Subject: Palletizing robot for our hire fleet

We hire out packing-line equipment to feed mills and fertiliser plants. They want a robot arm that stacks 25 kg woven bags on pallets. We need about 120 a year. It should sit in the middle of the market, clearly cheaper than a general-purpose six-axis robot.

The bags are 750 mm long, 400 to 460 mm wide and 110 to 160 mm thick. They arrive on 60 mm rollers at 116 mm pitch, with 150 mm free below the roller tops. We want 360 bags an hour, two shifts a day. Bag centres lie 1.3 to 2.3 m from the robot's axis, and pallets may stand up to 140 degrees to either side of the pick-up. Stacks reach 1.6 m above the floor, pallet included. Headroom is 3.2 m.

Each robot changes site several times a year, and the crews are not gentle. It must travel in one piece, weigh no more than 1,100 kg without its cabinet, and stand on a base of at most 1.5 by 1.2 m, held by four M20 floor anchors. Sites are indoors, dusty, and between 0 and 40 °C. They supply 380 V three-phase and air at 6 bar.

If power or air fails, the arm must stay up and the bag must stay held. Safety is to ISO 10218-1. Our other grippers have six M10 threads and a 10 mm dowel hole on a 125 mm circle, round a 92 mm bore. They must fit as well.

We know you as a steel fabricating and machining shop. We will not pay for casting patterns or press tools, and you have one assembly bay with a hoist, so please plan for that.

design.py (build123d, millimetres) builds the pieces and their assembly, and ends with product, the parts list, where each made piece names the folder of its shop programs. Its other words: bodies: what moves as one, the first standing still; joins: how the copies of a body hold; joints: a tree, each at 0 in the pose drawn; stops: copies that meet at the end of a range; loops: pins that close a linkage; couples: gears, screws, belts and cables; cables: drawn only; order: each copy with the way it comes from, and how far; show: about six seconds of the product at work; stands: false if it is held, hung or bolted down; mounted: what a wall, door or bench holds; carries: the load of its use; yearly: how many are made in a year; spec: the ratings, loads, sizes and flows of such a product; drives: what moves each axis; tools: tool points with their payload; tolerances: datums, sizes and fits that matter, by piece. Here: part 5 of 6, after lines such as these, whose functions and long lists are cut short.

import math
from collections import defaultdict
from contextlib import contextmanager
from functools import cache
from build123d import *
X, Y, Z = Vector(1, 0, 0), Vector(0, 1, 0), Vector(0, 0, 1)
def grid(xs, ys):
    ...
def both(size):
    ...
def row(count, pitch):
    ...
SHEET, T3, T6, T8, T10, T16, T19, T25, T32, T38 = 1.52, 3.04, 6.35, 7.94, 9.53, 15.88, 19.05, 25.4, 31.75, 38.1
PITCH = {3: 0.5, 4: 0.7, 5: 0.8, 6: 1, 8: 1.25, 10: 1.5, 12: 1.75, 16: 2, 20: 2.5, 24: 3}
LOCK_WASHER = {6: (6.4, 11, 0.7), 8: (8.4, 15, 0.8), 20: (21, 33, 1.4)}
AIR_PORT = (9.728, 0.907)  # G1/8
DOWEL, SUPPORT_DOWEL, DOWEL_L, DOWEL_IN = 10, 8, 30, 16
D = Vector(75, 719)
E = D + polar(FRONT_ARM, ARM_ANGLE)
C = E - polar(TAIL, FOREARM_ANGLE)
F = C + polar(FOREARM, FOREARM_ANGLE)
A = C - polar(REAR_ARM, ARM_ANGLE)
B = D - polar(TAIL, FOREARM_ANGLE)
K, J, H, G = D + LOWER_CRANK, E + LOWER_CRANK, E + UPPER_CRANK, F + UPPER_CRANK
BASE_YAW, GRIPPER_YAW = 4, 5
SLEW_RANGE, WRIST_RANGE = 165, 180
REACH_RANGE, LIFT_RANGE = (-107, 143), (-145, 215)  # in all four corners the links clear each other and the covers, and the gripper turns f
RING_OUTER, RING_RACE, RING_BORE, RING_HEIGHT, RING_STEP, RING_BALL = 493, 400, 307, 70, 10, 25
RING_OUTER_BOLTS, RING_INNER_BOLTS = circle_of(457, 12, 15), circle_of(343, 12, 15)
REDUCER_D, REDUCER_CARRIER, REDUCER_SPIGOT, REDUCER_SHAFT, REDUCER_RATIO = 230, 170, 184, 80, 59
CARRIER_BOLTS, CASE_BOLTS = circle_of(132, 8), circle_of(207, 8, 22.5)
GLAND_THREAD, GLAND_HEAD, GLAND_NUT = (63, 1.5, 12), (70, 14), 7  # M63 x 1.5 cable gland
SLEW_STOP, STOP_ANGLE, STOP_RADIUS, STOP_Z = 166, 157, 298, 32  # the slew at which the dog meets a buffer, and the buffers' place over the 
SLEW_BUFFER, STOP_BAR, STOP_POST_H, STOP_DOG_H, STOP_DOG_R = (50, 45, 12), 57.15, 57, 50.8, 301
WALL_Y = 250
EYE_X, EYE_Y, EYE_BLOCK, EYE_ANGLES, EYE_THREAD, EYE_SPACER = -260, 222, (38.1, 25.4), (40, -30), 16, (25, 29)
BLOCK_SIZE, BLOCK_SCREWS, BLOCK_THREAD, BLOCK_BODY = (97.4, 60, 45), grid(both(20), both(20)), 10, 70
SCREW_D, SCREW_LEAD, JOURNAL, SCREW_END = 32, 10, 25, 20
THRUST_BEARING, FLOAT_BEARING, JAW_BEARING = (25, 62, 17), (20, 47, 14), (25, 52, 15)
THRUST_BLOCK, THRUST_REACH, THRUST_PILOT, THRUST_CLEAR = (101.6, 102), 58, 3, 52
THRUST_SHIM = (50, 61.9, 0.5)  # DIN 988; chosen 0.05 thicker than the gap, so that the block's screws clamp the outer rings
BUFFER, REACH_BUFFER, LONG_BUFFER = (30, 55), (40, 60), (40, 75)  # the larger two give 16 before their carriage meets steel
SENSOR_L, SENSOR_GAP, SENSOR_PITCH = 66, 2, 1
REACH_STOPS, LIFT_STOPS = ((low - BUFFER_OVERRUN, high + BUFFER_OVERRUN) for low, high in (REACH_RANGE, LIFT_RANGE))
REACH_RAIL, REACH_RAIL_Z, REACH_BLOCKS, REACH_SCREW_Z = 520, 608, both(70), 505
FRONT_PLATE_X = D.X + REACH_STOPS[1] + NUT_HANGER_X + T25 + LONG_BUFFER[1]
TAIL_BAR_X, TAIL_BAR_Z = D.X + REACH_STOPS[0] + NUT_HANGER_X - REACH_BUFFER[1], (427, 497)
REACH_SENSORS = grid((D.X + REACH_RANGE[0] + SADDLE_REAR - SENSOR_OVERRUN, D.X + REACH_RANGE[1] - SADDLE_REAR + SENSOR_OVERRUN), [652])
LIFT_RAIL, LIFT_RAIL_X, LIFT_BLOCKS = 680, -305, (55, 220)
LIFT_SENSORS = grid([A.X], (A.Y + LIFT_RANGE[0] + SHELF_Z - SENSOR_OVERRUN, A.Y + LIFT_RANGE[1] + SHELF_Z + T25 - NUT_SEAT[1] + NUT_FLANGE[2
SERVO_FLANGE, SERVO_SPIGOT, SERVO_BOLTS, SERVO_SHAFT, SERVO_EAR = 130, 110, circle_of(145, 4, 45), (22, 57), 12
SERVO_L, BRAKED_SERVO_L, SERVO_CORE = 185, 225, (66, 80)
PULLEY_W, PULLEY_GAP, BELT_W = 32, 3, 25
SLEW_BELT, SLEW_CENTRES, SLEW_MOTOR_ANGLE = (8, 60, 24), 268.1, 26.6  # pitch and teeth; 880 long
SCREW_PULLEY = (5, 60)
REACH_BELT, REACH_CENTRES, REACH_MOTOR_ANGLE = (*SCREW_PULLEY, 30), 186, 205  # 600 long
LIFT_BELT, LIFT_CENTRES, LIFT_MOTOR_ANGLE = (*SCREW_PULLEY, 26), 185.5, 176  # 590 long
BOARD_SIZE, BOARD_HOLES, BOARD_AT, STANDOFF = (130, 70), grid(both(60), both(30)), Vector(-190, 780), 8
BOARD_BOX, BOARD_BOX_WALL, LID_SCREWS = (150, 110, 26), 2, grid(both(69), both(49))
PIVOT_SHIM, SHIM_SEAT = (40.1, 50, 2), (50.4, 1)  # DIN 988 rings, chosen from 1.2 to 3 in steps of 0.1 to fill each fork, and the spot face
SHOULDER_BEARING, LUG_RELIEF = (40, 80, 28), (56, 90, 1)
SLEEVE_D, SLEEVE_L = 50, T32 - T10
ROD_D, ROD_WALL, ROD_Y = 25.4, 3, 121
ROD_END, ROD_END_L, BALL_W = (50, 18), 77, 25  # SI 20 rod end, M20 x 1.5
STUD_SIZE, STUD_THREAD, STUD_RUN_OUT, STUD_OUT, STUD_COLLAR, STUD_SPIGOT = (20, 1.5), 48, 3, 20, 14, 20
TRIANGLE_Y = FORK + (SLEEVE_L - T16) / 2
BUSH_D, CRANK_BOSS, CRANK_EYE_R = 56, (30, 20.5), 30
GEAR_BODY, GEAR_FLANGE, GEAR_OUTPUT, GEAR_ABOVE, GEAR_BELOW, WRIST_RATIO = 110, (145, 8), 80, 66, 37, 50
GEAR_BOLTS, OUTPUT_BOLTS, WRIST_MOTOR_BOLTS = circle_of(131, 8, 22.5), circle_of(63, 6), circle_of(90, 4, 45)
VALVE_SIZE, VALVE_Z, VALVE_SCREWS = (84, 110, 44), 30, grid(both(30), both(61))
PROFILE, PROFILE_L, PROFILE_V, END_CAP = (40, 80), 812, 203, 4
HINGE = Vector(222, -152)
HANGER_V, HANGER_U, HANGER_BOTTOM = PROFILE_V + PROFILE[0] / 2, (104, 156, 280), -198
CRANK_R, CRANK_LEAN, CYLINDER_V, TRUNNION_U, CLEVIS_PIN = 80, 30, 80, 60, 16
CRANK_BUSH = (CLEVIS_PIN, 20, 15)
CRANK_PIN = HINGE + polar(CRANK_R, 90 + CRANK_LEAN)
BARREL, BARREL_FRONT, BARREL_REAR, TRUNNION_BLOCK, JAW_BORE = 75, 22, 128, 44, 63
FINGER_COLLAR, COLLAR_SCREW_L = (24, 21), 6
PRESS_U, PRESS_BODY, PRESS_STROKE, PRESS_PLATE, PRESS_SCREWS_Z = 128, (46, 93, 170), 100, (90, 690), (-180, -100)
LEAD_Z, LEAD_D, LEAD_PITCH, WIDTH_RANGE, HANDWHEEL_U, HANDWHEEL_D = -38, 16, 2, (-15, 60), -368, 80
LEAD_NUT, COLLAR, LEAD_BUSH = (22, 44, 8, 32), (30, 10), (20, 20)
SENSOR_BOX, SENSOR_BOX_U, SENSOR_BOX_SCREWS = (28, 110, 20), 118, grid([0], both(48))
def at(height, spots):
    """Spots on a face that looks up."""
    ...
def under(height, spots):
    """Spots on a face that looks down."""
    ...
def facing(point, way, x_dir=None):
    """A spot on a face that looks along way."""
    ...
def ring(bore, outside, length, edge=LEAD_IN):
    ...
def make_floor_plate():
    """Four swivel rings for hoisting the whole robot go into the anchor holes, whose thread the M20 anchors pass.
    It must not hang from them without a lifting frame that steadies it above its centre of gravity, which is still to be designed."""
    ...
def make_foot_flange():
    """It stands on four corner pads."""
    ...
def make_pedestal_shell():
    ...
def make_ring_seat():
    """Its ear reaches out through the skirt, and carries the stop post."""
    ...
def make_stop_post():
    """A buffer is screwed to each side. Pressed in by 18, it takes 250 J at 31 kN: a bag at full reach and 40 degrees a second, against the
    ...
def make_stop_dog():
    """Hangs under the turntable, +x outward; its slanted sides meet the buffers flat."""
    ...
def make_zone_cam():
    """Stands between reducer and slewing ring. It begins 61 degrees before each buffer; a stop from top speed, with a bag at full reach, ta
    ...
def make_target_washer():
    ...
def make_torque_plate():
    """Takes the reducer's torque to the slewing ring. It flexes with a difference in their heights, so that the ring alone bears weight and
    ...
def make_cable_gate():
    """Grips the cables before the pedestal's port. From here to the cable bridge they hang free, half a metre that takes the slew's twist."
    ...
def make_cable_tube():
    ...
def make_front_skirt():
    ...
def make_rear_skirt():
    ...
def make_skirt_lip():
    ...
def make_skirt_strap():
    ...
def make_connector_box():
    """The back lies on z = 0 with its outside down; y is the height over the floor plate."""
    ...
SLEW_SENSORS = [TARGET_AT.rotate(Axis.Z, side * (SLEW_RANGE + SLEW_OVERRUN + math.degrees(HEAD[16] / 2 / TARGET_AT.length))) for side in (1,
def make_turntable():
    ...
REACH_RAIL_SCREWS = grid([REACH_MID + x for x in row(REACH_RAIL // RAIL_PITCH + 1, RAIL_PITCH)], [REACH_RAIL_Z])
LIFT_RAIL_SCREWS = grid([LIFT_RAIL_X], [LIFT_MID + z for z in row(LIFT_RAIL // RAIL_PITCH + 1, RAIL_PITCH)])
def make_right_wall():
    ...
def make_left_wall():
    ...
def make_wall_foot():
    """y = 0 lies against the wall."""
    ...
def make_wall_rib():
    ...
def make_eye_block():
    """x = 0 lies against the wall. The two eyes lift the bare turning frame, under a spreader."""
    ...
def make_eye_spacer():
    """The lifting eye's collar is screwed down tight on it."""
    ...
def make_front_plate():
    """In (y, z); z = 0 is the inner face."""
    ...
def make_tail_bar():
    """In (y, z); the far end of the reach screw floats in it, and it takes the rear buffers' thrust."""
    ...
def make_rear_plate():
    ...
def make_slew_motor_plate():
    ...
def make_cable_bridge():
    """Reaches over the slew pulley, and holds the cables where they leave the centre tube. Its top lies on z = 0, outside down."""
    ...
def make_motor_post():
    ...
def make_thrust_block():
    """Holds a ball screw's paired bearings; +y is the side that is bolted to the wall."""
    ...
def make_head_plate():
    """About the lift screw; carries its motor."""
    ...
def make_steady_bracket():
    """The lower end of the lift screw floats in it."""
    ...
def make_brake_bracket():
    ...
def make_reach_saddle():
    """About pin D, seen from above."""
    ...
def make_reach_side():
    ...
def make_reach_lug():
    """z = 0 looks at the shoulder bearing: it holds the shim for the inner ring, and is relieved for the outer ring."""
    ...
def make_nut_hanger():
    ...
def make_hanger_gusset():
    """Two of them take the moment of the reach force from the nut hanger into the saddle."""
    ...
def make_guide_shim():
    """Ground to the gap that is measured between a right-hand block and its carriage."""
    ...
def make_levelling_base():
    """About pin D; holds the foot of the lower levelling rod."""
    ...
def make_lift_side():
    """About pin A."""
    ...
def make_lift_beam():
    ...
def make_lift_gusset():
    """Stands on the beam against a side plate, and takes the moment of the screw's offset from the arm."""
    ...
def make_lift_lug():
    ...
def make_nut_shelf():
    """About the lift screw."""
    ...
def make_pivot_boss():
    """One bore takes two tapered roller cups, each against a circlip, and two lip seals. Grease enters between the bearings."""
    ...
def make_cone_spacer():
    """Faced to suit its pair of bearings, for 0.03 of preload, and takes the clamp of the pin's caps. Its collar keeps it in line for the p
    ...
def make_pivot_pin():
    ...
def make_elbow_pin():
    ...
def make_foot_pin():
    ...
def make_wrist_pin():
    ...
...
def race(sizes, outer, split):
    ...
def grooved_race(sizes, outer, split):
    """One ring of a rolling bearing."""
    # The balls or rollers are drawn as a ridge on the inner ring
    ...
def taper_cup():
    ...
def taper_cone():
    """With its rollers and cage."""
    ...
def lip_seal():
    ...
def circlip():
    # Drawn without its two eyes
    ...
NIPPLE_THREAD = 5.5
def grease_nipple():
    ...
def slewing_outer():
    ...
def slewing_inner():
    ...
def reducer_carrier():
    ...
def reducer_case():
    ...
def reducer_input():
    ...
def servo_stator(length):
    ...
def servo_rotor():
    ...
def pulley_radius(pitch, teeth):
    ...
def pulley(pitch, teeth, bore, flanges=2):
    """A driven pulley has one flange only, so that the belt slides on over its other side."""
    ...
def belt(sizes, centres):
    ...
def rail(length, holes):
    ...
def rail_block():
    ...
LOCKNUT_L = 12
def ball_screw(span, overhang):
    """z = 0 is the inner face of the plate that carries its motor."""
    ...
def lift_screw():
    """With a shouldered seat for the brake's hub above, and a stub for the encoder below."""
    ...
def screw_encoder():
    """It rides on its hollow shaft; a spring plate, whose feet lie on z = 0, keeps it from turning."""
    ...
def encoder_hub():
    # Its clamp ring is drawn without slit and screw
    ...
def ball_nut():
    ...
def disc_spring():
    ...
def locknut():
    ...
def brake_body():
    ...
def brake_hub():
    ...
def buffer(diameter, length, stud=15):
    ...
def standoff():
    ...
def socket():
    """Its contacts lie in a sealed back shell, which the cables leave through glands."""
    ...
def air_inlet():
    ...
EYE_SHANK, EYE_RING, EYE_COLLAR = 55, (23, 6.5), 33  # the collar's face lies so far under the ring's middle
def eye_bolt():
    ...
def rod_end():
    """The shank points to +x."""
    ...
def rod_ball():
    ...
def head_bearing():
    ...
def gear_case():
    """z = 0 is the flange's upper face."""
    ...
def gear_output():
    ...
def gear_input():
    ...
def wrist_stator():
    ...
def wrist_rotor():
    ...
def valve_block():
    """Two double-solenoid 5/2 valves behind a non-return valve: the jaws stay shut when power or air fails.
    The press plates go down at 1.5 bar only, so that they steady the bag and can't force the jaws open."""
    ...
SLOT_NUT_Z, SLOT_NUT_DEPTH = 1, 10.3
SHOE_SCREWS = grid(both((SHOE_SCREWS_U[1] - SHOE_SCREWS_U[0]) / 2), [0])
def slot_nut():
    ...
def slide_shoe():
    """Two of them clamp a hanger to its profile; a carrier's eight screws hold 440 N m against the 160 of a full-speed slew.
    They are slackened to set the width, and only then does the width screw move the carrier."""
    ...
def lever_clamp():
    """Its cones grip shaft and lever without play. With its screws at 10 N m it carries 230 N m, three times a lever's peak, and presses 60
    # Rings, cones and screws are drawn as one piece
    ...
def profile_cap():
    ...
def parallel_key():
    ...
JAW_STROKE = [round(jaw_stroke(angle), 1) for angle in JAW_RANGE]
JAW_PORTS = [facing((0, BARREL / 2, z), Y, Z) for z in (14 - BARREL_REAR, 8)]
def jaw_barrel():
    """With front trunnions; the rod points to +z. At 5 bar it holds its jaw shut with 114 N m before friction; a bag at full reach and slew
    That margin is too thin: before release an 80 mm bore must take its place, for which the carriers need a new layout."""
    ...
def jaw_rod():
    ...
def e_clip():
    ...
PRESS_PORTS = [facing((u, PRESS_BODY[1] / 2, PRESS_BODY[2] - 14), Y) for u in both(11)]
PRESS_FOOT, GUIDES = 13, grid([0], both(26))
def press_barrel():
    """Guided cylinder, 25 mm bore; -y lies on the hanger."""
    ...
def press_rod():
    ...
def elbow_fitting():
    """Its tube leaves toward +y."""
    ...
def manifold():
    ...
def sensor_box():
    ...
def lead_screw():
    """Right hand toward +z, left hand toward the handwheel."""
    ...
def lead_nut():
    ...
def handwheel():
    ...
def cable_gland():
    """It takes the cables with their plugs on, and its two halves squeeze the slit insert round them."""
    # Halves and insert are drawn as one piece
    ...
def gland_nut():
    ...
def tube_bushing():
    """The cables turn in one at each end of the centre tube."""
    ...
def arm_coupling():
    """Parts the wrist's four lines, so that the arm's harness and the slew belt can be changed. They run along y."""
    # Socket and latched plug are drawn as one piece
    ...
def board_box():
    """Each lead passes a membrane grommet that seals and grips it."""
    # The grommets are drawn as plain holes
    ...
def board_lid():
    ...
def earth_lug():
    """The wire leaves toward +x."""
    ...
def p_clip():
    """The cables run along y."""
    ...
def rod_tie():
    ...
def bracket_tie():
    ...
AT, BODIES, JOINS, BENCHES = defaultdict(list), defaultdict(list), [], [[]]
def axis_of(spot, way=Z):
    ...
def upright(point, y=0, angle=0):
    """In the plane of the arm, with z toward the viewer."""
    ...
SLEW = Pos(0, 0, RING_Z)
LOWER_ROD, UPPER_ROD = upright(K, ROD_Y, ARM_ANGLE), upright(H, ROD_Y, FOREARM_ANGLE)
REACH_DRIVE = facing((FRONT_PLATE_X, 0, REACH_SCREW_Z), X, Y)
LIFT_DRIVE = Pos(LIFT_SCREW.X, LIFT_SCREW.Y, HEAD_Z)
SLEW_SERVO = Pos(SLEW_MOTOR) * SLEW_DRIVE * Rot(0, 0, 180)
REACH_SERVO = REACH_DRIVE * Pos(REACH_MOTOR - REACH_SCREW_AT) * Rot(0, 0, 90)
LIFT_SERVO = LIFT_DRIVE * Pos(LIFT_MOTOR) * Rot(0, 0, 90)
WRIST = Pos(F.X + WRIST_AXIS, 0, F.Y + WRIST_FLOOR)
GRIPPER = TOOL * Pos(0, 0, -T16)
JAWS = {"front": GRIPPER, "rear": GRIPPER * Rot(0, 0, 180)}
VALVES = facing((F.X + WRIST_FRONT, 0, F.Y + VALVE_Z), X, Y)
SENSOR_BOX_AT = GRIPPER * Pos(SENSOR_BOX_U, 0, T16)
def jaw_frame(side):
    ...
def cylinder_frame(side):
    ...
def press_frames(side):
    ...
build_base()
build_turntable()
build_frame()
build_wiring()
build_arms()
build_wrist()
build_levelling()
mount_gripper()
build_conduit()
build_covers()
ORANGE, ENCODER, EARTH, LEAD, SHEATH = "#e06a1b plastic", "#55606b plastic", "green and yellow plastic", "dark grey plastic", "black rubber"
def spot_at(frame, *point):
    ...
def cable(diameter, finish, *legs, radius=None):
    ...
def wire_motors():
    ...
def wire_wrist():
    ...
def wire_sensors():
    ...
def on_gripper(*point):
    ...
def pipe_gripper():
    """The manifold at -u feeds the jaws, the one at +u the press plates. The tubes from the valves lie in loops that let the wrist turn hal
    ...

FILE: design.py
def wire_gripper():
    ports = [spot_at(SENSOR_BOX_AT, 0, v, SENSOR_BOX[2] + 6) for v in row(5, 17)]
    out = Vector(-22, VALVE_SIZE[1] / 2 - 8, VALVE_SIZE[2])
    slack = [on_gripper(p) for p in ((300, -120, 50), (300, 60, 60), (SENSOR_BOX_U + 50, 0, 85))]
    cable(6, SHEATH, ("wrist", spot_at(VALVES, out), spot_at(VALVES, out + Z * 45), spot_at(VALVES, -40, -90, 100)), ("gripper", *slack, ports[2] + Z * 40, ports[2]), radius=50)
    for side, (jaw_port, press_port) in (("front", ports[3:]), ("rear", ports[1::-1])):
        frame, reed = JAWS[side], press_frames(side)[1] * Pos(PRESS_BODY[0] / 2 - 2, 12, PRESS_BODY[2])
        cable(3, LEAD, (f"{side} barrel", spot_at(cylinder_frame(side), BARREL / 2 - 2, 0, -30), spot_at(frame, 30, 160, CRANK_PIN.Y)), ("gripper", spot_at(frame, 32, 160, 40), jaw_port + Z * 22, jaw_port))
        cable(3, LEAD, (f"{side} carrier", reed.position, spot_at(reed, 0, 0, 70)), ("gripper", spot_at(frame, 150, 110, 45), press_port + Z * 28, press_port))


wire_motors()
wire_wrist()
wire_sensors()
pipe_gripper()
wire_gripper()

if __name__ == "__main__":
    assembly = Compound(children=[
        AT["Floor plate"][0] * make_floor_plate(),  # Floor plate-1
        *[spot * rod(20, 62) for spot in AT["Anchor"]],  # Anchor
        *[spot * washer(20) for spot in AT["Washer M20"]],  # Washer M20
        *[spot * nut(20) for spot in AT["Nut M20"]],  # Nut M20
        AT["Ring seat"][0] * make_ring_seat(),  # Ring seat-1
        AT["Stop post"][0] * make_stop_post(),  # Stop post-1
        AT["Zone cam"][0] * make_zone_cam(),  # Zone cam-1
        AT["Pedestal shell"][0] * make_pedestal_shell(),  # Pedestal shell-1
        AT["Foot flange"][0] * make_foot_flange(),  # Foot flange-1
        AT["Cable tube"][0] * make_cable_tube(),  # Cable tube-1
        *[spot * tube_bushing() for spot in AT["Tube bushing"]],  # Tube bushing
        *[spot * buffer(*SLEW_BUFFER) for spot in AT["Slew buffer"]],  # Slew buffer
        *[spot * ring(*LOCK_WASHER[20], 0) for spot in AT["Lock washer M20"]],  # Lock washer M20
        *[spot * cap_screw(20, 55) for spot in AT["Screw M20x55"]],  # Screw M20x55
        AT["Cable gate"][0] * make_cable_gate(),  # Cable gate-1
        *[spot * cable_gland() for spot in AT["Cable gland"]],  # Cable gland
        *[spot * gland_nut() for spot in AT["Gland nut"]],  # Gland nut
        *[spot * cap_screw(6, 14) for spot in AT["Screw M6x14"]],  # Screw M6x14
        AT["Reducer carrier"][0] * reducer_carrier(),  # Reducer carrier-1
        AT["Reducer case"][0] * reducer_case(),  # Reducer case-1
        AT["Reducer input"][0] * reducer_input(),  # Reducer input-1
        *[spot * cap_screw(12, 75) for spot in AT["Screw M12x75"]],  # Screw M12x75
        AT["Slewing ring outer"][0] * slewing_outer(),  # Slewing ring outer-1
        AT["Slewing ring inner"][0] * slewing_inner(),  # Slewing ring inner-1
        *[spot * cap_screw(16, 65) for spot in AT["Screw M16x65"]],  # Screw M16x65
        AT["Target washer"][0] * make_target_washer(),  # Target washer-1
        AT["Screw M16x70"][0] * cap_screw(16, 70),  # Screw M16x70-1
        AT["Rear skirt"][0] * make_rear_skirt(),  # Rear skirt-1
        *[spot * make_skirt_lip() for spot in AT["Skirt lip"]],  # Skirt lip
        AT["Front skirt"][0] * make_front_skirt(),  # Front skirt-1
        AT["Skirt strap"][0] * make_skirt_strap(),  # Skirt strap-1
        *[spot * cap_screw(5, 8) for spot in AT["Screw M5x8"]],  # Screw M5x8
        *[spot * cap_screw(5, 12) for spot in AT["Screw M5x12"]],  # Screw M5x12
        *[spot * earth_lug() for spot in AT["Earth lug"]],  # Earth lug
        *[spot * ring(*LOCK_WASHER[6], 0) for spot in AT["Lock washer M6"]],  # Lock washer M6
        *[spot * cap_screw(6, 10) for spot in AT["Earth stud"]],  # Earth stud
        AT["Connector box"][0] * make_connector_box(),  # Connector box-1
        AT["Power socket"][0] * socket(),  # Power socket-1
        AT["Base socket"][0] * socket(),  # Base socket-1
        *[spot * cap_screw(4, 12) for spot in AT["Screw M4x12"]],  # Screw M4x12
        *[spot * nut(4) for spot in AT["Nut M4"]],  # Nut M4
        AT["Air inlet"][0] * air_inlet(),  # Air inlet-1
        *[spot * nut(20, True) for spot in AT["Thin nut M20"]],  # Thin nut M20
        *[spot * cap_screw(6, 16) for spot in AT["Screw M6x16"]],  # Screw M6x16
        AT["Torque plate"][0] * make_torque_plate(),  # Torque plate-1
        AT["Turntable"][0] * make_turntable(),  # Turntable-1
        AT["Stop dog"][0] * make_stop_dog(),  # Stop dog-1
        *[spot * cap_screw(16, 50) for spot in AT["Screw M16x50"]],  # Screw M16x50
        *[spot * cap_screw(10, 20) for spot in AT["Screw M10x20"]],  # Screw M10x20
        *[spot * rod(12, SENSOR_L, 0.5) for spot in AT["Limit sensor"]],  # Limit sensor
        *[spot * nut(12, True) for spot in AT["Thin nut M12"]],  # Thin nut M12
        AT["Slew pulley"][0] * pulley(8, SLEW_BELT[1], REDUCER_SHAFT, flanges=1),  # Slew pulley-1
        *[spot * set_screw(5, 16) for spot in AT["Set screw M5x16"]],  # Set screw M5x16
        *[spot * rod(DOWEL, DOWEL_L) for spot in AT["Dowel"]],  # Dowel
        *[spot * rod(SUPPORT_DOWEL, DOWEL_L) for spot in AT["Support dowel"]],  # Support dowel
        AT["Left wall"][0] * make_left_wall(),  # Left wall-1
        *[spot * make_wall_foot() for spot in AT["Wall foot"]],  # Wall foot
        *[spot * make_wall_rib() for spot in AT["Wall rib"]],  # Wall rib
        *[spot * make_eye_block() for spot in AT["Eye block"]],  # Eye block
        *[spot * rail(REACH_RAIL, len(REACH_RAIL_SCREWS)) for spot in AT["Reach rail"]],  # Reach rail
        *[spot * cap_screw(8, 25) for spot in AT["Screw M8x25"]],  # Screw M8x25
        *[spot * rail_block() for spot in AT["Rail block"]],  # Rail block
        *[spot * rail(LIFT_RAIL, len(LIFT_RAIL_SCREWS)) for spot in AT["Lift rail"]],  # Lift rail
        *[spot * cap_screw(12, 40) for spot in AT["Screw M12x40"]],  # Screw M12x40
        *[spot * make_motor_post() for spot in AT["Motor post"]],  # Motor post
        AT["Slew motor plate"][0] * make_slew_motor_plate(),  # Slew motor plate-1
        AT["Slew servo stator"][0] * servo_stator(BRAKED_SERVO_L),  # Slew servo stator-1
        AT["Slew servo rotor"][0] * servo_rotor(),  # Slew servo rotor-1
        *[spot * cap_screw(8, 45) for spot in AT["Screw M8x45"]],  # Screw M8x45
        *[spot * washer(8) for spot in AT["Washer M8"]],  # Washer M8
        *[spot * nut(8) for spot in AT["Nut M8"]],  # Nut M8
        AT["Slew motor pulley"][0] * pulley(8, SLEW_BELT[2], SERVO_SHAFT[0]),  # Slew motor pulley-1
        *[spot * set_screw(5, 8) for spot in AT["Set screw M5x8"]],  # Set screw M5x8
        AT["Slew belt"][0] * belt(SLEW_BELT, SLEW_CENTRES),  # Slew belt-1
        *[spot * cap_screw(10, 90) for spot in AT["Screw M10x90"]],  # Screw M10x90
        AT["Cable bridge"][0] * make_cable_bridge(),  # Cable bridge-1
        *[spot * cap_screw(6, 10) for spot in AT["Screw M6x10"]],  # Screw M6x10
        AT["Lift beam"][0] * make_lift_beam(),  # Lift beam-1
        *[spot * make_lift_lug() for spot in AT["Lift lug"]],  # Lift lug
        *[spot * make_pivot_boss() for spot in AT["Pivot boss"]],  # Pivot boss
        *[spot * make_lift_side() for spot in AT["Lift side"]],  # Lift side
        *[spot * make_lift_gusset() for spot in AT["Lift gusset"]],  # Lift gusset
        AT["Nut shelf"][0] * make_nut_shelf(),  # Nut shelf-1
        *[spot * make_cone_spacer() for spot in AT["Cone spacer"]],  # Cone spacer
        *[spot * circlip() for spot in AT["Circlip"]],  # Circlip
        *[spot * taper_cup() for spot in AT["Taper cup"]],  # Taper cup
        *[spot * taper_cone() for spot in AT["Taper cone"]],  # Taper cone
        *[spot * lip_seal() for spot in AT["Lip seal"]],  # Lip seal
        *[spot * make_seal_ring() for spot in AT["Seal ring"]],  # Seal ring
        *[spot * grease_nipple() for spot in AT["Grease nipple"]],  # Grease nipple
        AT["Lift screw"][0] * lift_screw(),  # Lift screw-1
        AT["Lift nut"][0] * ball_nut(),  # Lift nut-1
        *[spot * cap_screw(8, 30) for spot in AT["Screw M8x30"]],  # Screw M8x30
        *[spot * grooved_race(FLOAT_BEARING, True, 28.6) for spot in AT["Float bearing outer"]],  # Float bearing outer
        *[spot * grooved_race(FLOAT_BEARING, False, 28.6) for spot in AT["Float bearing inner"]],  # Float bearing inner
        AT["Steady bracket"][0] * make_steady_bracket(),  # Steady bracket-1
        *[spot * disc_spring() for spot in AT["Disc spring"]],  # Disc spring
        AT["Buffer"][0] * buffer(*BUFFER),  # Buffer-1
        *[spot * make_thrust_block() for spot in AT["Thrust block"]],  # Thrust block
        *[spot * grooved_race(THRUST_BEARING, True, 42) for spot in AT["Thrust bearing outer"]],  # Thrust bearing outer
        *[spot * grooved_race(THRUST_BEARING, False, 42) for spot in AT["Thrust bearing inner"]],  # Thrust bearing inner
        *[spot * locknut() for spot in AT["Locknut"]],  # Locknut
        *[spot * ring(*THRUST_SHIM, 0) for spot in AT["Thrust shim"]],  # Thrust shim
        AT["Head plate"][0] * make_head_plate(),  # Head plate-1
        *[spot * buffer(*LONG_BUFFER) for spot in AT["Long buffer"]],  # Long buffer
        AT["Lift servo stator"][0] * servo_stator(SERVO_L),  # Lift servo stator-1
        AT["Lift servo rotor"][0] * servo_rotor(),  # Lift servo rotor-1
        *[spot * pulley(*SCREW_PULLEY, SCREW_END, flanges=1) for spot in AT["Screw pulley"]],  # Screw pulley
        AT["Lift motor pulley"][0] * pulley(5, LIFT_BELT[2], SERVO_SHAFT[0]),  # Lift motor pulley-1
        AT["Set screw M5x6"][0] * set_screw(5, 6),  # Set screw M5x6-1
        AT["Lift belt"][0] * belt(LIFT_BELT, LIFT_CENTRES),  # Lift belt-1
        AT["Brake bracket"][0] * make_brake_bracket(),  # Brake bracket-1
        AT["Brake body"][0] * brake_body(),  # Brake body-1
        AT["Brake hub"][0] * brake_hub(),  # Brake hub-1
        AT["Screw encoder"][0] * screw_encoder(),  # Screw encoder-1
        AT["Encoder hub"][0] * encoder_hub(),  # Encoder hub-1
        *[spot * cap_screw(5, 55) for spot in AT["Screw M5x55"]],  # Screw M5x55
        *[spot * cap_screw(10, 35) for spot in AT["Screw M10x35"]],  # Screw M10x35
        AT["Rear plate"][0] * make_rear_plate(),  # Rear plate-1
        AT["Reach saddle"][0] * make_reach_saddle(),  # Reach saddle-1
        *[spot * make_reach_lug() for spot in AT["Reach lug"]],  # Reach lug
        AT["Levelling base"][0] * make_levelling_base(),  # Levelling base-1
        *[spot * make_crank_boss() for spot in AT["Crank boss"]],  # Crank boss
        AT["Nut hanger"][0] * make_nut_hanger(),  # Nut hanger-1
        *[spot * make_hanger_gusset() for spot in AT["Hanger gusset"]],  # Hanger gusset
        *[spot * make_reach_side() for spot in AT["Reach side"]],  # Reach side

        AT["Reach screw"][0] * ball_screw(FRONT_PLATE_X - TAIL_BAR_X, SERVO_SHAFT[1]),  # Reach screw-1
        AT["Reach nut"][0] * ball_nut(),  # Reach nut-1
        AT["Tail bar"][0] * make_tail_bar(),  # Tail bar-1
        *[spot * buffer(*REACH_BUFFER) for spot in AT["Reach buffer"]],  # Reach buffer
        AT["Right wall"][0] * make_right_wall(),  # Right wall-1
        *[spot * make_guide_shim() for spot in AT["Guide shim"]],  # Guide shim
        AT["Front plate"][0] * make_front_plate(),  # Front plate-1
        AT["Reach servo stator"][0] * servo_stator(BRAKED_SERVO_L),  # Reach servo stator-1
        AT["Reach servo rotor"][0] * servo_rotor(),  # Reach servo rotor-1
        AT["Reach motor pulley"][0] * pulley(5, REACH_BELT[2], SERVO_SHAFT[0]),  # Reach motor pulley-1
        AT["Reach belt"][0] * belt(REACH_BELT, REACH_CENTRES),  # Reach belt-1
        AT["Arm coupling"][0] * arm_coupling(),  # Arm coupling-1
        *[spot * p_clip() for spot in AT["P-clip"]],  # P-clip
        AT["Board box"][0] * board_box(),  # Board box-1
        *[spot * standoff() for spot in AT["Standoff"]],  # Standoff
        AT["Signal board"][0] * make_signal_board(),  # Signal board-1
        *[spot * cap_screw(3, 6) for spot in AT["Screw M3x6"]],  # Screw M3x6
        AT["Board box lid"][0] * board_lid(),  # Board box lid-1
        *[spot * cap_screw(3, 10) for spot in AT["Screw M3x10"]],  # Screw M3x10
        AT["Rear tube"][0] * make_rear_tube(),  # Rear tube-1
        *[spot * make_tube_cap() for spot in AT["Tube cap"]],  # Tube cap
        *[spot * make_rear_cheek() for spot in AT["Rear cheek"]],  # Rear cheek
        *[spot * make_rear_leg() for spot in AT["Rear leg"]],  # Rear leg
        *[spot * make_rear_eye() for spot in AT["Rear eye"]],  # Rear eye
        *[spot * make_leg_cap() for spot in AT["Leg cap"]],  # Leg cap
        *[spot * make_pin_bush() for spot in AT["Pin bush"]],  # Pin bush
        *[spot * ring(*PIVOT_SHIM, 0) for spot in AT["Pivot shim"]],  # Pivot shim
        AT["Link web"][0] * make_link_web(),  # Link web-1
        *[spot * make_pivot_pin() for spot in AT["Pivot pin"]],  # Pivot pin
        *[spot * make_pin_cap() for spot in AT["Pin cap"]],  # Pin cap
        AT["Front tube"][0] * make_front_tube(),  # Front tube-1
        *[spot * make_front_cheek() for spot in AT["Front cheek"]],  # Front cheek
        *[spot * make_front_leg() for spot in AT["Front leg"]],  # Front leg
        *[spot * make_front_eye() for spot in AT["Front eye"]],  # Front eye
        *[spot * make_foot_shim() for spot in AT["Foot shim"]],  # Foot shim
        *[spot * grooved_race(SHOULDER_BEARING, True, 56) for spot in AT["Shoulder bearing outer"]],  # Shoulder bearing outer
        *[spot * grooved_race(SHOULDER_BEARING, False, 56) for spot in AT["Shoulder bearing inner"]],  # Shoulder bearing inner
        AT["Foot pin"][0] * make_foot_pin(),  # Foot pin-1
        AT["Forearm floor"][0] * make_forearm_floor(),  # Forearm floor-1
        *[spot * make_forearm_side() for spot in AT["Forearm side"]],  # Forearm side
        AT["Forearm roof"][0] * make_forearm_roof(),  # Forearm roof-1
        AT["Elbow pin"][0] * make_elbow_pin(),  # Elbow pin-1
        AT["Pin sleeve"][0] * make_pin_sleeve(),  # Pin sleeve-1
        AT["Triangle"][0] * make_triangle(),  # Triangle-1
        AT["Triangle bush"][0] * ring(SLEEVE_D, BUSH_D, SLEEVE_L - 0.2, 0.3),  # Triangle bush-1
        *[spot * make_elbow_cap() for spot in AT["Elbow cap"]],  # Elbow cap
        AT["Wrist floor"][0] * make_wrist_floor(),  # Wrist floor-1
        AT["Wrist front"][0] * make_wrist_front(),  # Wrist front-1
        *[spot * make_wrist_cheek() for spot in AT["Wrist cheek"]],  # Wrist cheek
        AT["Clip tab"][0] * make_clip_tab(),  # Clip tab-1
        AT["Wrist gear case"][0] * gear_case(),  # Wrist gear case-1
        AT["Wrist gear output"][0] * gear_output(),  # Wrist gear output-1
        AT["Wrist gear input"][0] * gear_input(),  # Wrist gear input-1
        *[spot * cap_screw(5, 20) for spot in AT["Screw M5x20"]],  # Screw M5x20
        AT["Wrist servo stator"][0] * wrist_stator(),  # Wrist servo stator-1
        AT["Wrist servo rotor"][0] * wrist_rotor(),  # Wrist servo rotor-1
        AT["Tie bar"][0] * make_tie_bar(),  # Tie bar-1
        AT["Screw M20x40"][0] * cap_screw(20, 40),  # Screw M20x40-1
        AT["Valve block"][0] * valve_block(),  # Valve block-1
        *[spot * cap_screw(5, 10) for spot in AT["Screw M5x10"]],  # Screw M5x10
        AT["Wrist pin"][0] * make_wrist_pin(),  # Wrist pin-1
        *[spot * make_wrist_cap() for spot in AT["Wrist cap"]],  # Wrist cap
        *[spot * cap_screw(12, 30) for spot in AT["Wrist pin screw"]],  # Wrist pin screw
        AT["Lower rod"][0] * make_lower_rod(),  # Lower rod-1
        *[spot * make_rod_stud() for spot in AT["Rod stud"]],  # Rod stud
        *[spot * rod_end() for spot in AT["Rod end"]],  # Rod end
        *[spot * rod_ball() for spot in AT["Rod ball"]],  # Rod ball
        AT["Bolt M20x45"][0] * hex_bolt(20, 45),  # Bolt M20x45-1
        AT["Wrist spacer"][0] * make_wrist_spacer(),  # Wrist spacer-1
        AT["Screw M20x70"][0] * cap_screw(20, 70),  # Screw M20x70-1
        AT["Upper rod"][0] * make_upper_rod(),  # Upper rod-1
        AT["Rod head"][0] * make_rod_head(),  # Rod head-1
        AT["Head bearing outer"][0] * head_bearing(),  # Head bearing outer-1
        AT["Head bearing inner"][0] * rod_ball(),  # Head bearing inner-1
        AT["Screw M20x45"][0] * cap_screw(20, 45),  # Screw M20x45-1
        AT["Screw M20x90"][0] * cap_screw(20, 90),  # Screw M20x90-1
        AT["Tool flange"][0] * make_tool_flange(),  # Tool flange-1
        *[spot * cap_screw(6, 25) for spot in AT["Screw M6x25"]],  # Screw M6x25
        AT["Gripper plate"][0] * make_gripper_plate(),  # Gripper plate-1
        AT["Sensor box"][0] * sensor_box(),  # Sensor box-1
        *[spot * cap_screw(4, 30) for spot in AT["Screw M4x30"]],  # Screw M4x30
        AT["Lead block"][0] * make_lead_block(),  # Lead block-1
        AT["Lead bush"][0] * ring(LEAD_D + 0.06, *LEAD_BUSH, 0.3),  # Lead bush-1
        AT["Width screw"][0] * lead_screw(),  # Width screw-1
        *[spot * ring(LEAD_D, *COLLAR) for spot in AT["Set collar"]],  # Set collar
        *[spot * make_profile() for spot in AT["Profile"]],  # Profile
        *[spot * slot_nut() for spot in AT["Slot nut"]],  # Slot nut
        *[spot * make_jaw_shaft() for spot in AT["Jaw shaft"]],  # Jaw shaft
        *[spot * parallel_key() for spot in AT["Key"]],  # Key
        *[spot * make_jaw_crank() for spot in AT["Jaw crank"]],  # Jaw crank
        *[spot * ring(*CRANK_BUSH, 0.3) for spot in AT["Crank bush"]],  # Crank bush
        *[spot * set_screw(8, 12) for spot in AT["Set screw M8x12"]],  # Set screw M8x12
        *[spot * make_yoke() for spot in AT["Yoke"]],  # Yoke
        *[spot * make_right_hanger() for spot in AT["Right hanger"]],  # Right hanger
        *[spot * race(JAW_BEARING, True, 33.6) for spot in AT["Jaw bearing outer"]],  # Jaw bearing outer
        *[spot * race(JAW_BEARING, False, 33.6) for spot in AT["Jaw bearing inner"]],  # Jaw bearing inner
        *[spot * slide_shoe() for spot in AT["Slide shoe"]],  # Slide shoe
        *[spot * cap_screw(6, 20) for spot in AT["Screw M6x20"]],  # Screw M6x20
        *[spot * make_left_hanger() for spot in AT["Left hanger"]],  # Left hanger
        *[spot * press_barrel() for spot in AT["Press barrel"]],  # Press barrel
        *[spot * press_rod() for spot in AT["Press rod"]],  # Press rod
        *[spot * elbow_fitting() for spot in AT["Air elbow"]],  # Air elbow
        *[spot * make_nut_post() for spot in AT["Nut post"]],  # Nut post
        *[spot * jaw_barrel() for spot in AT["Jaw barrel"]],  # Jaw barrel
        *[spot * jaw_rod() for spot in AT["Jaw rod"]],  # Jaw rod
        *[spot * make_trunnion_block() for spot in AT["Trunnion block"]],  # Trunnion block
        *[spot * ring(16, 20, 15, 0.3) for spot in AT["Trunnion bush"]],  # Trunnion bush
        *[spot * cap_screw(6, 30) for spot in AT["Screw M6x30"]],  # Screw M6x30
        *[spot * make_clevis_pin() for spot in AT["Clevis pin"]],  # Clevis pin
        *[spot * e_clip() for spot in AT["Clevis clip"]],  # Clevis clip
        *[spot * make_lever_spacer() for spot in AT["Lever spacer"]],  # Lever spacer
        *[spot * make_jaw_lever() for spot in AT["Jaw lever"]],  # Jaw lever
        *[spot * lever_clamp() for spot in AT["Lever clamp"]],  # Lever clamp
        *[spot * make_finger_bar() for spot in AT["Finger bar"]],  # Finger bar
        *[spot * make_finger() for spot in AT["Finger"]],  # Finger
        *[spot * make_finger_collar() for spot in AT["Finger collar"]],  # Finger collar
        *[spot * cap_screw(4, COLLAR_SCREW_L) for spot in AT["Collar screw"]],  # Collar screw
        *[spot * cap_screw(5, 25) for spot in AT["Screw M5x25"]],  # Screw M5x25
        *[spot * make_press_plate() for spot in AT["Press plate"]],  # Press plate
        *[spot * lead_nut() for spot in AT["Width nut"]],  # Width nut
        AT["Handwheel"][0] * handwheel(),  # Handwheel-1
        *[spot * profile_cap() for spot in AT["Profile cap"]],  # Profile cap
        *[spot * manifold() for spot in AT["Air manifold"]],  # Air manifold
        *[spot * cap_screw(6, 35) for spot in AT["Screw M6x35"]],  # Screw M6x35
        AT["Cable mast"][0] * make_cable_mast(),  # Cable mast-1
        *[spot * cap_screw(8, 20) for spot in AT["Screw M8x20"]],  # Screw M8x20
        AT["Foot clip"][0] * make_foot_clip(),  # Foot clip-1
        *[spot * bracket_tie() for spot in AT["Bracket tie"]],  # Bracket tie
        AT["Conduit clip"][0] * make_conduit_clip(),  # Conduit clip-1
        AT["Conduit bracket"][0] * make_conduit_bracket(),  # Conduit bracket-1
        *[spot * rod_tie() for spot in AT["Rod tie"]],  # Rod tie
        AT["Right panel"][0] * make_right_panel(),  # Right panel-1
        AT["Right front band"][0] * make_right_front_band(),  # Right front band-1
        AT["Right rear band"][0] * make_right_rear_band(),  # Right rear band-1
        AT["Front lap"][0] * make_front_lap(),  # Front lap-1
        AT["Rear lap"][0] * make_rear_lap(),  # Rear lap-1
        *[spot * ring(*LOCK_WASHER[8], 0) for spot in AT["Lock washer M8"]],  # Lock washer M8
        *[spot * cap_screw(8, 16) for spot in AT["Screw M8x16"]],  # Screw M8x16
        AT["Left panel"][0] * make_left_panel(),  # Left panel-1
        AT["Left front band"][0] * make_left_front_band(),  # Left front band-1
        AT["Left rear band"][0] * make_left_rear_band(),  # Left rear band-1
        *[spot * button_screw(8) for spot in AT["Cover screw"]],  # Cover screw
        *[spot * make_eye_spacer() for spot in AT["Eye spacer"]],  # Eye spacer
        *[spot * eye_bolt() for spot in AT["Lifting eye"]],  # Lifting eye
    ])

CREAM, WHITE, BLUE, RED, GREY = "#d9d3c7 paint", "#d3d6ec paint", "#2458c4 paint", "#8f1420 paint", "#a3a5a1 paint"
BLACK, ALU, BRIGHT = "blackened steel", "aluminium", "steel"
S235, S355, DC01, C45, CRMO, AL6061, AL6063, SS304 = "mild steel S235", "structural steel S355", "steel DC01", "steel C45", "alloy steel 42CrMo4", "aluminium 6061-T6", "aluminium 6063-T6", "stainless steel 304"
MADE = {
    (S235, GREY): ["Floor plate"],
    (S235, BLUE): ["Foot flange"],
    (S235, CREAM): ["Pedestal shell", "Ring seat", "Stop post", "Stop dog", "Zone cam", "Cable tube", "Turntable", "Right wall", "Left wall", "Wall foot", "Wall rib", "Eye block", "Front plate", "Rear plate", "Slew motor plate",
                    "Head plate", "Steady bracket", "Brake bracket", "Reach saddle", "Reach side", "Reach lug", "Nut hanger", "Hanger gusset", "Levelling base", "Lift side", "Lift beam", "Lift gusset", "Lift lug", "Nut shelf",
                    "Pivot boss", "Rear tube", "Front tube", "Tube cap", "Rear cheek", "Front cheek", "Rear leg", "Front leg", "Pin bush", "Leg cap", "Rear eye", "Front eye", "Link web",
                    "Forearm side", "Forearm floor", "Forearm roof", "Triangle", "Lower rod", "Upper rod", "Rod stud", "Rod head", "Wrist cheek", "Wrist floor", "Wrist front", "Clip tab", "Tie bar", "Skirt strap", "Crank boss", "Cable mast"],
    (S355, CREAM): ["Tail bar"],
    (DC01, CREAM): ["Front skirt", "Rear skirt", "Skirt lip", "Connector box", "Conduit bracket", "Conduit clip", "Foot clip", "Cable bridge", "Cable gate"],
    (DC01, WHITE): ["Left panel", "Right panel", "Left front band", "Right front band", "Left rear band", "Right rear band"],
    (S235, WHITE): ["Front lap", "Rear lap"],
    (C45, BLACK): ["Thrust block", "Pin cap", "Elbow cap", "Wrist cap", "Motor post", "Target washer", "Wrist spacer", "Foot shim", "Cone spacer", "Tool flange", "Lever spacer", "Jaw crank"],
    (CRMO, BRIGHT): ["Pivot pin", "Elbow pin", "Foot pin", "Wrist pin", "Seal ring", "Pin sleeve"],
    (DC01, BLACK): ["Guide shim"],
    (C45, "zinc steel"): ["Jaw shaft", "Clevis pin", "Eye spacer"],
    (AL6061, ALU): ["Gripper plate", "Right hanger", "Left hanger", "Yoke", "Trunnion block", "Nut post", "Lead block", "Finger bar", "Press plate"],
    (AL6063, ALU): ["Profile"],
    (AL6061, RED): ["Jaw lever"],
    (SS304, "stainless steel"): ["Finger", "Finger collar"],
    ("stainless spring steel 301", "stainless steel"): ["Torque plate"],
    ("FR4", "green"): ["Signal board"],
}


def threads(size, spots, depth, male=False, pitch=None):
    return [{"male": male, "d": size, "pitch": pitch or PITCH[size], "from": list(spot.position), "to": list((spot * Pos(0, 0, -depth)).position)} for spot in spots]


def bought(name, finish=BRIGHT, grams=None, material="steel", **more):
    return {"bought": name, "finish": finish, "material": material, **({"grams": grams} if grams else {}), **more}


SLEWING_RING = "slewing ring, four-point contact, sealed, 493 x 307 x 70"
SLEW_REDUCER = "cycloidal reducer, hollow shaft, 59:1, 1000 N m"
WRIST_GEAR = "planetary gearbox, flange output, size 110, 50:1, 200 N m"
SERVO_3000 = "AC servo motor 130, 380 V 3 kW, 9.5 N m, 3000 rpm, 24 V brake 16 N m, thermal protector, multi-turn absolute encoder"
SERVO_2000 = "AC servo motor 130, 380 V 2 kW, 6.4 N m, 3000 rpm, thermal protector, multi-turn absolute encoder"
SERVO_1500 = "AC servo motor 130, 380 V 1.5 kW, 4.8 N m, 3000 rpm, 24 V brake, thermal protector, multi-turn absolute encoder"
SERVO_750 = "AC servo motor 80, 380 V 750 W, 2.4 N m, 3000 rpm, thermal protector, multi-turn absolute encoder"
REACH_SCREW, LIFT_SCREW_UNIT = "ball screw 32 x 10, 490 long, preloaded nut with wipers, machined ends", "ball screw 32 x 10, 670 long, preloaded nut with wipers, machined ends"
WIDTH_SCREW = "lead screw Tr16 x 2, self-locking, right and left hand, with bronze flange nuts"
JAW_CYLINDER = "air cylinder 63 x 80, self-adjusting air cushioning at both ends, front trunnions, rod clevis, two reed switches 24 V"
PRESS_CYLINDER = "guided air cylinder 25 x 100, two reed switches 24 V"
BRAKE = "spring-applied holding brake 24 V 25 W, 32 N m, with dust ring"
SCREW_ENCODER_UNIT = "incremental encoder 38, blind hollow shaft 8 with clamp ring and spring plate, 24 V 1 W, push-pull, 100 pulses a turn"
ROD_END_UNIT = "rod end bearing SI 20, M20 x 1.5"
LOCKNUT_THREAD = threads(JOURNAL, [Pos(0, 0, THRUST_PILOT + LOCKNUT_L + 2)], LOCKNUT_L + 2, True, 1.5)


def bought_pulley(pitch, teeth, bore, grams, flanges="two flanges"):
    radius = pulley_radius(pitch, teeth)
    return bought(f"timing pulley HTD {pitch}M, {teeth} teeth, {flanges}, bore {bore} with keyway", ALU, grams, "aluminium", threads=threads(5, [facing((-radius, 0, PULLEY_W / 2), -X)], radius - bore / 2))


BOUGHT = {
    **{name: {"bought": "ISO4762 " + name.split()[-1], "finish": BLACK} for name in AT if name.startswith("Screw M")},
    **{name: {"bought": "ISO4026 " + name.split()[-1], "finish": BLACK} for name in AT if name.startswith("Set screw")},
    **{name: {"bought": "ISO4032 " + name.split()[-1]} for name in AT if name.startswith("Nut M")},
    **{name: {"bought": "ISO7089 " + name.split()[-1]} for name in AT if name.startswith("Washer")},
    "Thin nut M20": {"bought": "ISO4035 M20x1.5", "finish": BLACK},
    "Thin nut M12": {"bought": "ISO4035 M12x1"},
    "Bolt M20x45": {"bought": "ISO4017 M20x45"},
    "Wrist pin screw": {"bought": "ISO4762 M12x30", "finish": "zinc steel"},
    "Collar screw": {"bought": "ISO4762 M4x6", "finish": "stainless steel"},
    "Cover screw": {"bought": "ISO7380 M6x8", "finish": BLACK},
    "Dowel": {"bought": "ISO2338 10x30"},
    "Support dowel": {"bought": "ISO2338 8x30"},
    "Clevis clip": {"bought": "DIN6799 12"},
    "Anchor": bought("anchor stud M20, above the floor", "zinc steel", threads=threads(20, [Pos(0, 0, 62)], 62, True)),
    "Lifting eye": bought("eye bolt M16 with collar and long shank, 700 kg", "zinc steel", threads=threads(EYE_THREAD, [Pos(0, 0, -EYE_COLLAR)], EYE_SHANK, True)),
    "Key": bought("parallel key DIN 6885 B 10 x 8 x 36"),
    "Lever clamp": bought("keyless locking assembly (cone clamp ring) 25 x 50 x 20, eight M6", BLACK),
    "Slew buffer": bought("polyurethane buffer 50 x 45, 92 Shore A, M8 stud", "#c8842a plastic", material="TPU", threads=threads(8, [Pos()], SLEW_BUFFER[2], True)),
    **{name: bought(f"polyurethane buffer {diameter} x {length}, 92 Shore A, M8 stud", "#c8842a plastic", material="TPU", threads=threads(8, [Pos()], 15, True))
       for name, (diameter, length) in (("Buffer", BUFFER), ("Reach buffer", REACH_BUFFER), ("Long buffer", LONG_BUFFER))},
    "Slewing ring outer": bought(SLEWING_RING, BLACK, 24000),
    "Slewing ring inner": bought(SLEWING_RING, BLACK, 21000, threads=threads(16, at(RING_HEIGHT, RING_INNER_BOLTS), 32)),
    "Reducer carrier": bought(SLEW_REDUCER, grams=8000),
    "Reducer case": bought(SLEW_REDUCER, BLACK, 9000, threads=threads(10, at(RING_HEIGHT, CASE_BOLTS), 25)),
    "Reducer input": bought(SLEW_REDUCER, grams=3000),
    **{f"{axis} servo stator": bought(name, "black paint", grams) for axis, name, grams in (("Slew", SERVO_3000, 8000), ("Lift", SERVO_2000, 6500), ("Reach", SERVO_1500, 7200), ("Wrist", SERVO_750, 2100))},
    **{f"{axis} servo rotor": bought(name, grams=grams) for axis, name, grams in (("Slew", SERVO_3000, 2300), ("Lift", SERVO_2000, 2300), ("Reach", SERVO_1500, 2300), ("Wrist", SERVO_750, 600))},
    "Slew pulley": bought_pulley(8, SLEW_BELT[1], REDUCER_SHAFT, 1100, "one flange"),
    "Slew motor pulley": bought_pulley(8, SLEW_BELT[2], SERVO_SHAFT[0], 210),
    "Screw pulley": bought_pulley(*SCREW_PULLEY, SCREW_END, 570, "one flange"),
    "Reach motor pulley": bought_pulley(5, REACH_BELT[2], SERVO_SHAFT[0], 120),
    "Lift motor pulley": bought_pulley(5, LIFT_BELT[2], SERVO_SHAFT[0], 90),
    "Slew belt": bought("timing belt HTD 880-8M-25", "black rubber", 125, "rubber"),
    "Reach belt": bought("timing belt HTD 600-5M-25", "black rubber", 55, "rubber"),
    "Lift belt": bought("timing belt HTD 590-5M-25", "black rubber", 55, "rubber"),
    "Reach rail": bought("linear guide, size 30", grams=2300),
    "Lift rail": bought("linear guide, size 30", grams=3030),
    "Rail block": bought("linear guide, size 30", grams=880, threads=threads(8, at(BLOCK_SIZE[2], BLOCK_SCREWS), BLOCK_THREAD)),
    "Reach screw": bought(REACH_SCREW, grams=2500, threads=LOCKNUT_THREAD),
    "Reach nut": bought(REACH_SCREW, grams=850),
    "Lift screw": bought(LIFT_SCREW_UNIT, grams=3250, threads=LOCKNUT_THREAD),
    "Lift nut": bought(LIFT_SCREW_UNIT, grams=850),
    "Locknut": bought("precision locknut M25 x 1.5", BLACK, threads=threads(JOURNAL, [Pos(0, 0, LOCKNUT_L)], LOCKNUT_L, pitch=1.5)),
    "Thrust shim": bought("shim ring DIN 988 50 x 62 x 0.5"),
    "Pivot shim": bought("shim rings DIN 988 40 x 50, chosen to suit, 2 thick as drawn"),
    **{f"Thrust bearing {ring_name}": bought("angular contact ball bearing 7305, sealed, matched pair", grams=115) for ring_name in ("outer", "inner")},
    **{f"Float bearing {ring_name}": bought("sealed deep groove ball bearing 20 x 47 x 14 (6204-2RS)") for ring_name in ("outer", "inner")},
    **{f"Jaw bearing {ring_name}": bought("sealed deep groove ball bearing 25 x 52 x 15 (6205-2RS)") for ring_name in ("outer", "inner")},
    "Taper cup": bought("tapered roller bearing 30208", grams=140),
    "Taper cone": bought("tapered roller bearing 30208", grams=280),
    **{f"Shoulder bearing {ring_name}": bought("sealed spherical roller bearing BS2-2208-2RS, 40 x 80 x 28, with grease groove", grams=285) for ring_name in ("outer", "inner")},
    **{f"Head bearing {ring_name}": bought("sealed spherical plain bearing GEH 20, 20 x 42 x 25") for ring_name in ("outer", "inner")},
    "Circlip": bought("internal circlip DIN 472 80 x 2.5", BLACK, material="spring steel", flexible=True),
    "Grease nipple": bought("grease nipple DIN 71412 A, M6", "zinc steel", threads=threads(6, [Pos()], NIPPLE_THREAD, True)),
    "Lip seal": bought("shaft seal 55 x 80 x 7", "black rubber", 30, "rubber NBR"),
    "Triangle bush": bought("plain bearing bush 50 x 56, cut to 22, bronze with graphite", "bronze", material="bronze"),
    **{name: bought("plain bearing bush 16 x 20 x 15, sintered bronze", "bronze", material="bronze") for name in ("Trunnion bush", "Crank bush")},
    "Lead bush": bought("plain bearing bush 16 x 20 x 20, sintered bronze", "bronze", material="bronze"),
    "Brake body": bought(BRAKE, BLACK, 1900),
    "Brake hub": bought(BRAKE),
    "Screw encoder": bought(SCREW_ENCODER_UNIT, ALU, 90, "aluminium"),
    "Encoder hub": bought(SCREW_ENCODER_UNIT),
    "Limit sensor": bought("inductive proximity switch M12 x 1, flush type, 4 mm, 24 V, PNP, normally closed", "brass", 30, "brass", threads=threads(12, [Pos(0, 0, SENSOR_L)], SENSOR_L, True, SENSOR_PITCH)),
    "Standoff": bought("hexagon spacer M3 x 8, male and female", "brass", material="brass", threads=threads(3, [Pos()], 8, True) + threads(3, [Pos(0, 0, STANDOFF)], 6)),
    "Board box": bought("junction box 150 x 110 x 26, IP65, with slit membrane grommets", "grey plastic", material="PC", threads=threads(3, at(BOARD_BOX[2], LID_SCREWS), 12)),
    "Board box lid": bought("lid with gasket for junction box 150 x 110", "clear", material="PC"),
    "Power socket": bought("supply inlet, heavy-duty connector size 24 B, IP65 with sealed back shell, keyed, modules for 12 poles 690 V 40 A, 6 poles 16 A and earth", "grey paint", 480, "aluminium"),
    "Base socket": bought("signal inlet, heavy-duty connector size 24 B, IP65 with sealed back shell, keyed, 64 poles and earth, 250 V 10 A", "grey paint", 440, "aluminium"),
    "Air inlet": bought("bulkhead push-in fitting for 10 mm tube", "brass", 60, "brass", threads=threads(20, [Pos()], 20, True, 1.5)),
    "Rod end": bought(ROD_END_UNIT, "zinc steel", threads=threads(20, [facing((ROD_END_L, 0, 0), X)], ROD_SOCKET, pitch=1.5)),
    "Rod ball": bought(ROD_END_UNIT),
    "Wrist gear case": bought(WRIST_GEAR, BLACK, 3600, threads=threads(5, at(GEAR_ABOVE, WRIST_MOTOR_BOLTS), 15)),
    "Wrist gear output": bought(WRIST_GEAR, grams=1300, threads=threads(6, under(-GEAR_BELOW, OUTPUT_BOLTS), 15)),
    "Wrist gear input": bought(WRIST_GEAR, grams=250),
    "Valve block": bought("valve manifold, two 5/2 double-solenoid valves 24 V 3 W, inlet non-return valve, regulator 1.5 bar for one port, silencers, pressure switch, signal junction", ALU, 750, "aluminium"),
    "Slot nut": bought("slot 8 nut M6, with neck", "zinc steel", threads=threads(6, [Pos(0, 0, -SLOT_NUT_Z)], SLOT_NUT_DEPTH - SLOT_NUT_Z)),
    "Slide shoe": bought("slot 8 clamping bar with neck, 120 long, two M6", "zinc steel", threads=threads(6, at(-SLOT_NUT_Z, SHOE_SCREWS), SLOT_NUT_DEPTH - SLOT_NUT_Z)),
    "Profile cap": bought("end cap for 40 x 80 profile, barbed pegs", "black plastic", material="TPE"),
    "Width screw": bought(WIDTH_SCREW),
    "Width nut": bought(WIDTH_SCREW, "bronze", material="bronze"),
    "Set collar": bought("clamp collar 16 x 30 x 10", BLACK),  # drawn without its slit and screw
    "Handwheel": bought("spoked handwheel 80, steel hub, bore 16", "black plastic", 90, "PA6", threads=threads(5, [facing((-15, 0, 16), -X)], 7)),
    "Jaw barrel": bought(JAW_CYLINDER, ALU, 1600, "aluminium", threads=threads(AIR_PORT[0], JAW_PORTS, 9, pitch=AIR_PORT[1])),
    "Jaw rod": bought(JAW_CYLINDER, grams=850),
    "Press barrel": bought(PRESS_CYLINDER, ALU, 1150, "aluminium", threads=threads(8, [facing((0, -PRESS_BODY[1] / 2, z - HANGER_BOTTOM), -Y) for z in PRESS_SCREWS_Z], 13.5) + threads(AIR_PORT[0], PRESS_PORTS, 9, pitch=AIR_PORT[1])),
    "Press rod": bought(PRESS_CYLINDER, grams=550, threads=threads(6, under(-PRESS_FOOT, grid([0], both(18))), 10)),
    "Air elbow": bought("swivel elbow G1/8 with flow control for 6 mm tube", "#2b3fe0 plastic", 18, "PBT", threads=threads(AIR_PORT[0], [Pos()], 7, True, AIR_PORT[1])),
    "Air manifold": bought("push-in manifold, two circuits", "black plastic", 55, "PBT"),
    "Sensor box": bought("sensor distributor, 24 V, four M8 ports", "black plastic", 90, "PBT"),
    "Cable gland": bought("split cable gland M63 x 1.5 with strain relief, twelve-hole insert", "black plastic", material="PA6", threads=threads(GLAND_THREAD[0], [Pos()], GLAND_THREAD[2], True, GLAND_THREAD[1])),
    "Gland nut": bought("cable gland locknut M63 x 1.5", "black plastic", material="PA6", threads=threads(GLAND_THREAD[0], [Pos(0, 0, GLAND_NUT)], GLAND_NUT, pitch=GLAND_THREAD[1])),
    "Earth stud": {"bought": "ISO4762 M6x10", "finish": "zinc steel"},
    # Lock washers are drawn as plain rings
    **{f"Lock washer M{size}": bought(f"toothed lock washer DIN 6797 A for M{size}", "zinc steel", material="spring steel") for size in LOCK_WASHER},
    "Tube bushing": bought("polyurethane cable bushing 56 x 53", "black plastic", material="TPU"),
    "Arm coupling": bought("modular connector, keyed and latched, with motor, encoder, signal and air modules and earth, 400 V 10 A", "grey paint", 260, "aluminium"),
    "Earth lug": bought("ring terminal M6 for 4 mm2", "brass", material="brass"),
    "P-clip": bought("cushioned P-clip 24 x 15", "zinc steel"),
    "Disc spring": bought("ball bearing disc spring 46.5 x 30.5 x 0.6", BLACK, material="spring steel", flexible=True),
    "Bracket tie": bought("cable tie 5 x 200", "white plastic", material="PA6", flexible=True),
    "Rod tie": bought("cable tie 5 x 250", "white plastic", material="PA6", flexible=True),
}
pieces = {**{name: {"folder": name.lower().replace(" ", "_"), "material": material, "finish": finish} for (material, finish), names in MADE.items() for name in names}, **BOUGHT}
pieces["Rod stud"]["threads"] = threads(STUD_SIZE[0], [Pos(0, 0, STUD_COLLAR + STUD_THREAD)], STUD_THREAD - STUD_RUN_OUT, True, STUD_SIZE[1])
pieces["Rod head"]["threads"] = threads(STUD_SIZE[0], [ROD_HEAD_MOUTH], ROD_SOCKET, pitch=STUD_SIZE[1])
pieces["Eye block"]["threads"] = threads(EYE_THREAD, [Pos(WALL_Y - EYE_Y, 0, EYE_BLOCK[1])], EYE_BLOCK[1])
for name, spots, thickness in (("Turntable", SLEW_SENSORS, T25), ("Right wall", REACH_SENSORS, T16), ("Left wall", LIFT_SENSORS, T16)):
    pieces[name]["threads"] = threads(12, at(thickness, spots), thickness, pitch=SENSOR_PITCH)


def joint(name, kind, fixed, moves, spot, way=Z, **more):
    return {"name": name, "type": kind, "on": fixed, "moves": moves, "at": list(spot.position), "axis": axis_of(spot, way), **more}


def loop(a, b, spot):
    return {"between": [a, b], "at": list(spot.position), "axis": axis_of(spot)}


joints = [
    joint("slew", "hinge", "base", "turret", SLEW, range=[BASE_YAW - SLEW_RANGE, BASE_YAW + SLEW_RANGE]),
    joint("reach", "slide", "turret", "reach carriage", Pos(D.X, 0, REACH_RAIL_Z), X, range=REACH_RANGE),
    joint("lift", "slide", "turret", "lift carriage", Pos(LIFT_RAIL_X, 0, A.Y + sum(LIFT_BLOCKS) / 2), range=LIFT_RANGE),
    joint("shoulder", "hinge", "reach carriage", "front arm", upright(D)),
    joint("elbow", "hinge", "front arm", "forearm", upright(E)),
    joint("rear arm foot", "hinge", "lift carriage", "rear arm", upright(A)),
    joint("short link foot", "hinge", "reach carriage", "short link", upright(D)),
    joint("lower rod foot", "hinge", "reach carriage", "lower rod", LOWER_ROD),
    joint("triangle pivot", "hinge", "front arm", "triangle", upright(E, TRIANGLE_Y + T16 / 2)),
    joint("upper rod foot", "hinge", "triangle", "upper rod", UPPER_ROD),
    joint("wrist level", "hinge", "forearm", "wrist", upright(F)),
    joint("wrist turn", "hinge", "wrist", "gripper", WRIST, range=[-WRIST_RANGE, WRIST_RANGE]),
    joint("slew input", "hinge", "turret", "slew input", SLEW),
    joint("slew motor", "hinge", "turret", "slew motor", SLEW_SERVO, -Z),
    joint("reach screw", "hinge", "turret", "reach screw", REACH_DRIVE),
    joint("reach motor", "hinge", "turret", "reach motor", REACH_SERVO),
    joint("lift screw", "hinge", "turret", "lift screw", LIFT_DRIVE),
    joint("lift motor", "hinge", "turret", "lift motor", LIFT_SERVO),
    joint("wrist motor", "hinge", "wrist", "wrist motor", WRIST * Pos(0, 0, GEAR_ABOVE)),
    joint("width screw", "hinge", "gripper", "width screw", GRIPPER * Pos(0, 0, LEAD_Z), X, range=[end * 360 / LEAD_PITCH for end in WIDTH_RANGE]),
]
loops = [loop("rear arm", "forearm", upright(C)), loop("short link", "rear arm", upright(B)), loop("lower rod", "triangle", upright(J, ROD_Y)), loop("upper rod", "wrist", upright(G, ROD_Y))]
couples = [
    {"follows": "slew input", "drive": "slew", "ratio": REDUCER_RATIO, "between": ["Reducer input-1", "Reducer carrier-1"], "unit": True},
    {"follows": "slew motor", "drive": "slew input", "between": ["Slew motor pulley-1", "Slew pulley-1"], "belt": "Slew belt-1"},
    {"follows": "lift screw", "drive": "lift", "ratio": -360 / SCREW_LEAD, "between": ["Lift screw-1", "Lift nut-1"], "unit": True},
    {"follows": "lift motor", "drive": "lift screw", "between": ["Lift motor pulley-1", "Screw pulley-1"], "belt": "Lift belt-1"},
    {"follows": "reach screw", "drive": "reach", "ratio": -360 / SCREW_LEAD, "between": ["Reach screw-1", "Reach nut-1"], "unit": True},
    {"follows": "reach motor", "drive": "reach screw", "between": ["Reach motor pulley-1", "Screw pulley-2"], "belt": "Reach belt-1"},
    {"follows": "wrist motor", "drive": "wrist turn", "ratio": WRIST_RATIO, "between": ["Wrist gear input-1", "Wrist gear output-1"], "unit": True},
]
stops = [
    {"joint": "slew", "at": BASE_YAW + SLEW_STOP, "between": ["Stop dog-1", "Slew buffer-1"]},
    {"joint": "slew", "at": BASE_YAW - SLEW_STOP, "between": ["Stop dog-1", "Slew buffer-2"]},
    {"joint": "lift", "at": LIFT_STOPS[1], "between": ["Nut shelf-1", "Long buffer-1"]},
    {"joint": "lift", "at": LIFT_STOPS[0], "between": ["Nut shelf-1", "Buffer-1"]},
    {"joint": "reach", "at": REACH_STOPS[0], "between": ["Nut hanger-1", "Reach buffer-1"]},
    {"joint": "reach", "at": REACH_STOPS[1], "between": ["Nut hanger-1", "Long buffer-2"]},
]

# Ratings: the motor's rated torque, and 2.5 to 3 times that, through belt (0.97), reducer (0.8), screw or gearbox (0.9).
# The slew's are those of its reducer, which are lower. Jaw cylinders at 5 and 7 bar; press cylinders going down, at 1.5 bar.
drives = [
    {"joint": "slew", "by": ["Slew servo stator-1", "Slew servo rotor-1"], "rated": 1000, "peak": 2450, "speed": 120, "brake": True},
    {"joint": "reach", "by": ["Reach servo stator-1", "Reach servo rotor-1"], "rated": 5200, "peak": 13000, "speed": 250, "brake": True},
    {"joint": "lift", "by": ["Lift servo stator-1", "Lift servo rotor-1"], "rated": 8100, "peak": 20000, "speed": 200, "brake": True},
    {"joint": "wrist turn", "by": ["Wrist servo stator-1", "Wrist servo rotor-1"], "rated": 105, "peak": 300, "speed": 300},
]
for k, (side, frame) in enumerate(JAWS.items(), 1):
    carrier, cylinder = f"{side} carrier", cylinder_frame(side)
    joints += [
        joint(f"{side} width", "slide", "gripper", carrier, frame * Pos(HINGE.X, 0, -PROFILE[1] / 2), X),
        joint(f"{side} jaw", "hinge", carrier, f"{side} jaw", jaw_frame(side), -Z),
        joint(f"{side} trunnion", "hinge", carrier, f"{side} barrel", cylinder, X),
        joint(f"{side} grip", "slide", f"{side} barrel", f"{side} rod", cylinder, range=JAW_STROKE),
        joint(f"{side} press", "slide", carrier, f"{side} press", frame * Pos(PRESS_U, 0, HANGER_BOTTOM), -Z, range=[0, PRESS_STROKE]),
    ]
    loops.append(loop(f"{side} rod", f"{side} jaw", frame * upright(CRANK_PIN, CYLINDER_V)))
    couples.append({"follows": f"{side} width", "drive": "width screw", "ratio": LEAD_PITCH / 360, "between": [f"Width nut-{k}", "Width screw-1"], "unit": True})
    stops += [{"joint": f"{side} grip", "at": end, "between": [f"Jaw rod-{k}", f"Jaw barrel-{k}"]} for end in JAW_STROKE]
    stops += [{"joint": f"{side} press", "at": end, "between": [f"Press rod-{2 * k}", f"Press barrel-{2 * k}"]} for end in (0, PRESS_STROKE)]
    drives += [
        {"joint": f"{side} grip", "by": [f"Jaw barrel-{k}", f"Jaw rod-{k}"], "rated": 1500, "peak": 2100, "speed": 200},
        {"joint": f"{side} press", "by": [f"Press barrel-{2 * k}", f"Press rod-{2 * k}"], "rated": 120, "peak": 145, "speed": 300},
    ]

SHUT = {"front grip": JAW_STROKE[1], "rear grip": JAW_STROKE[1], "front press": 60, "rear press": 60}
OPEN = dict.fromkeys(SHUT, 0)
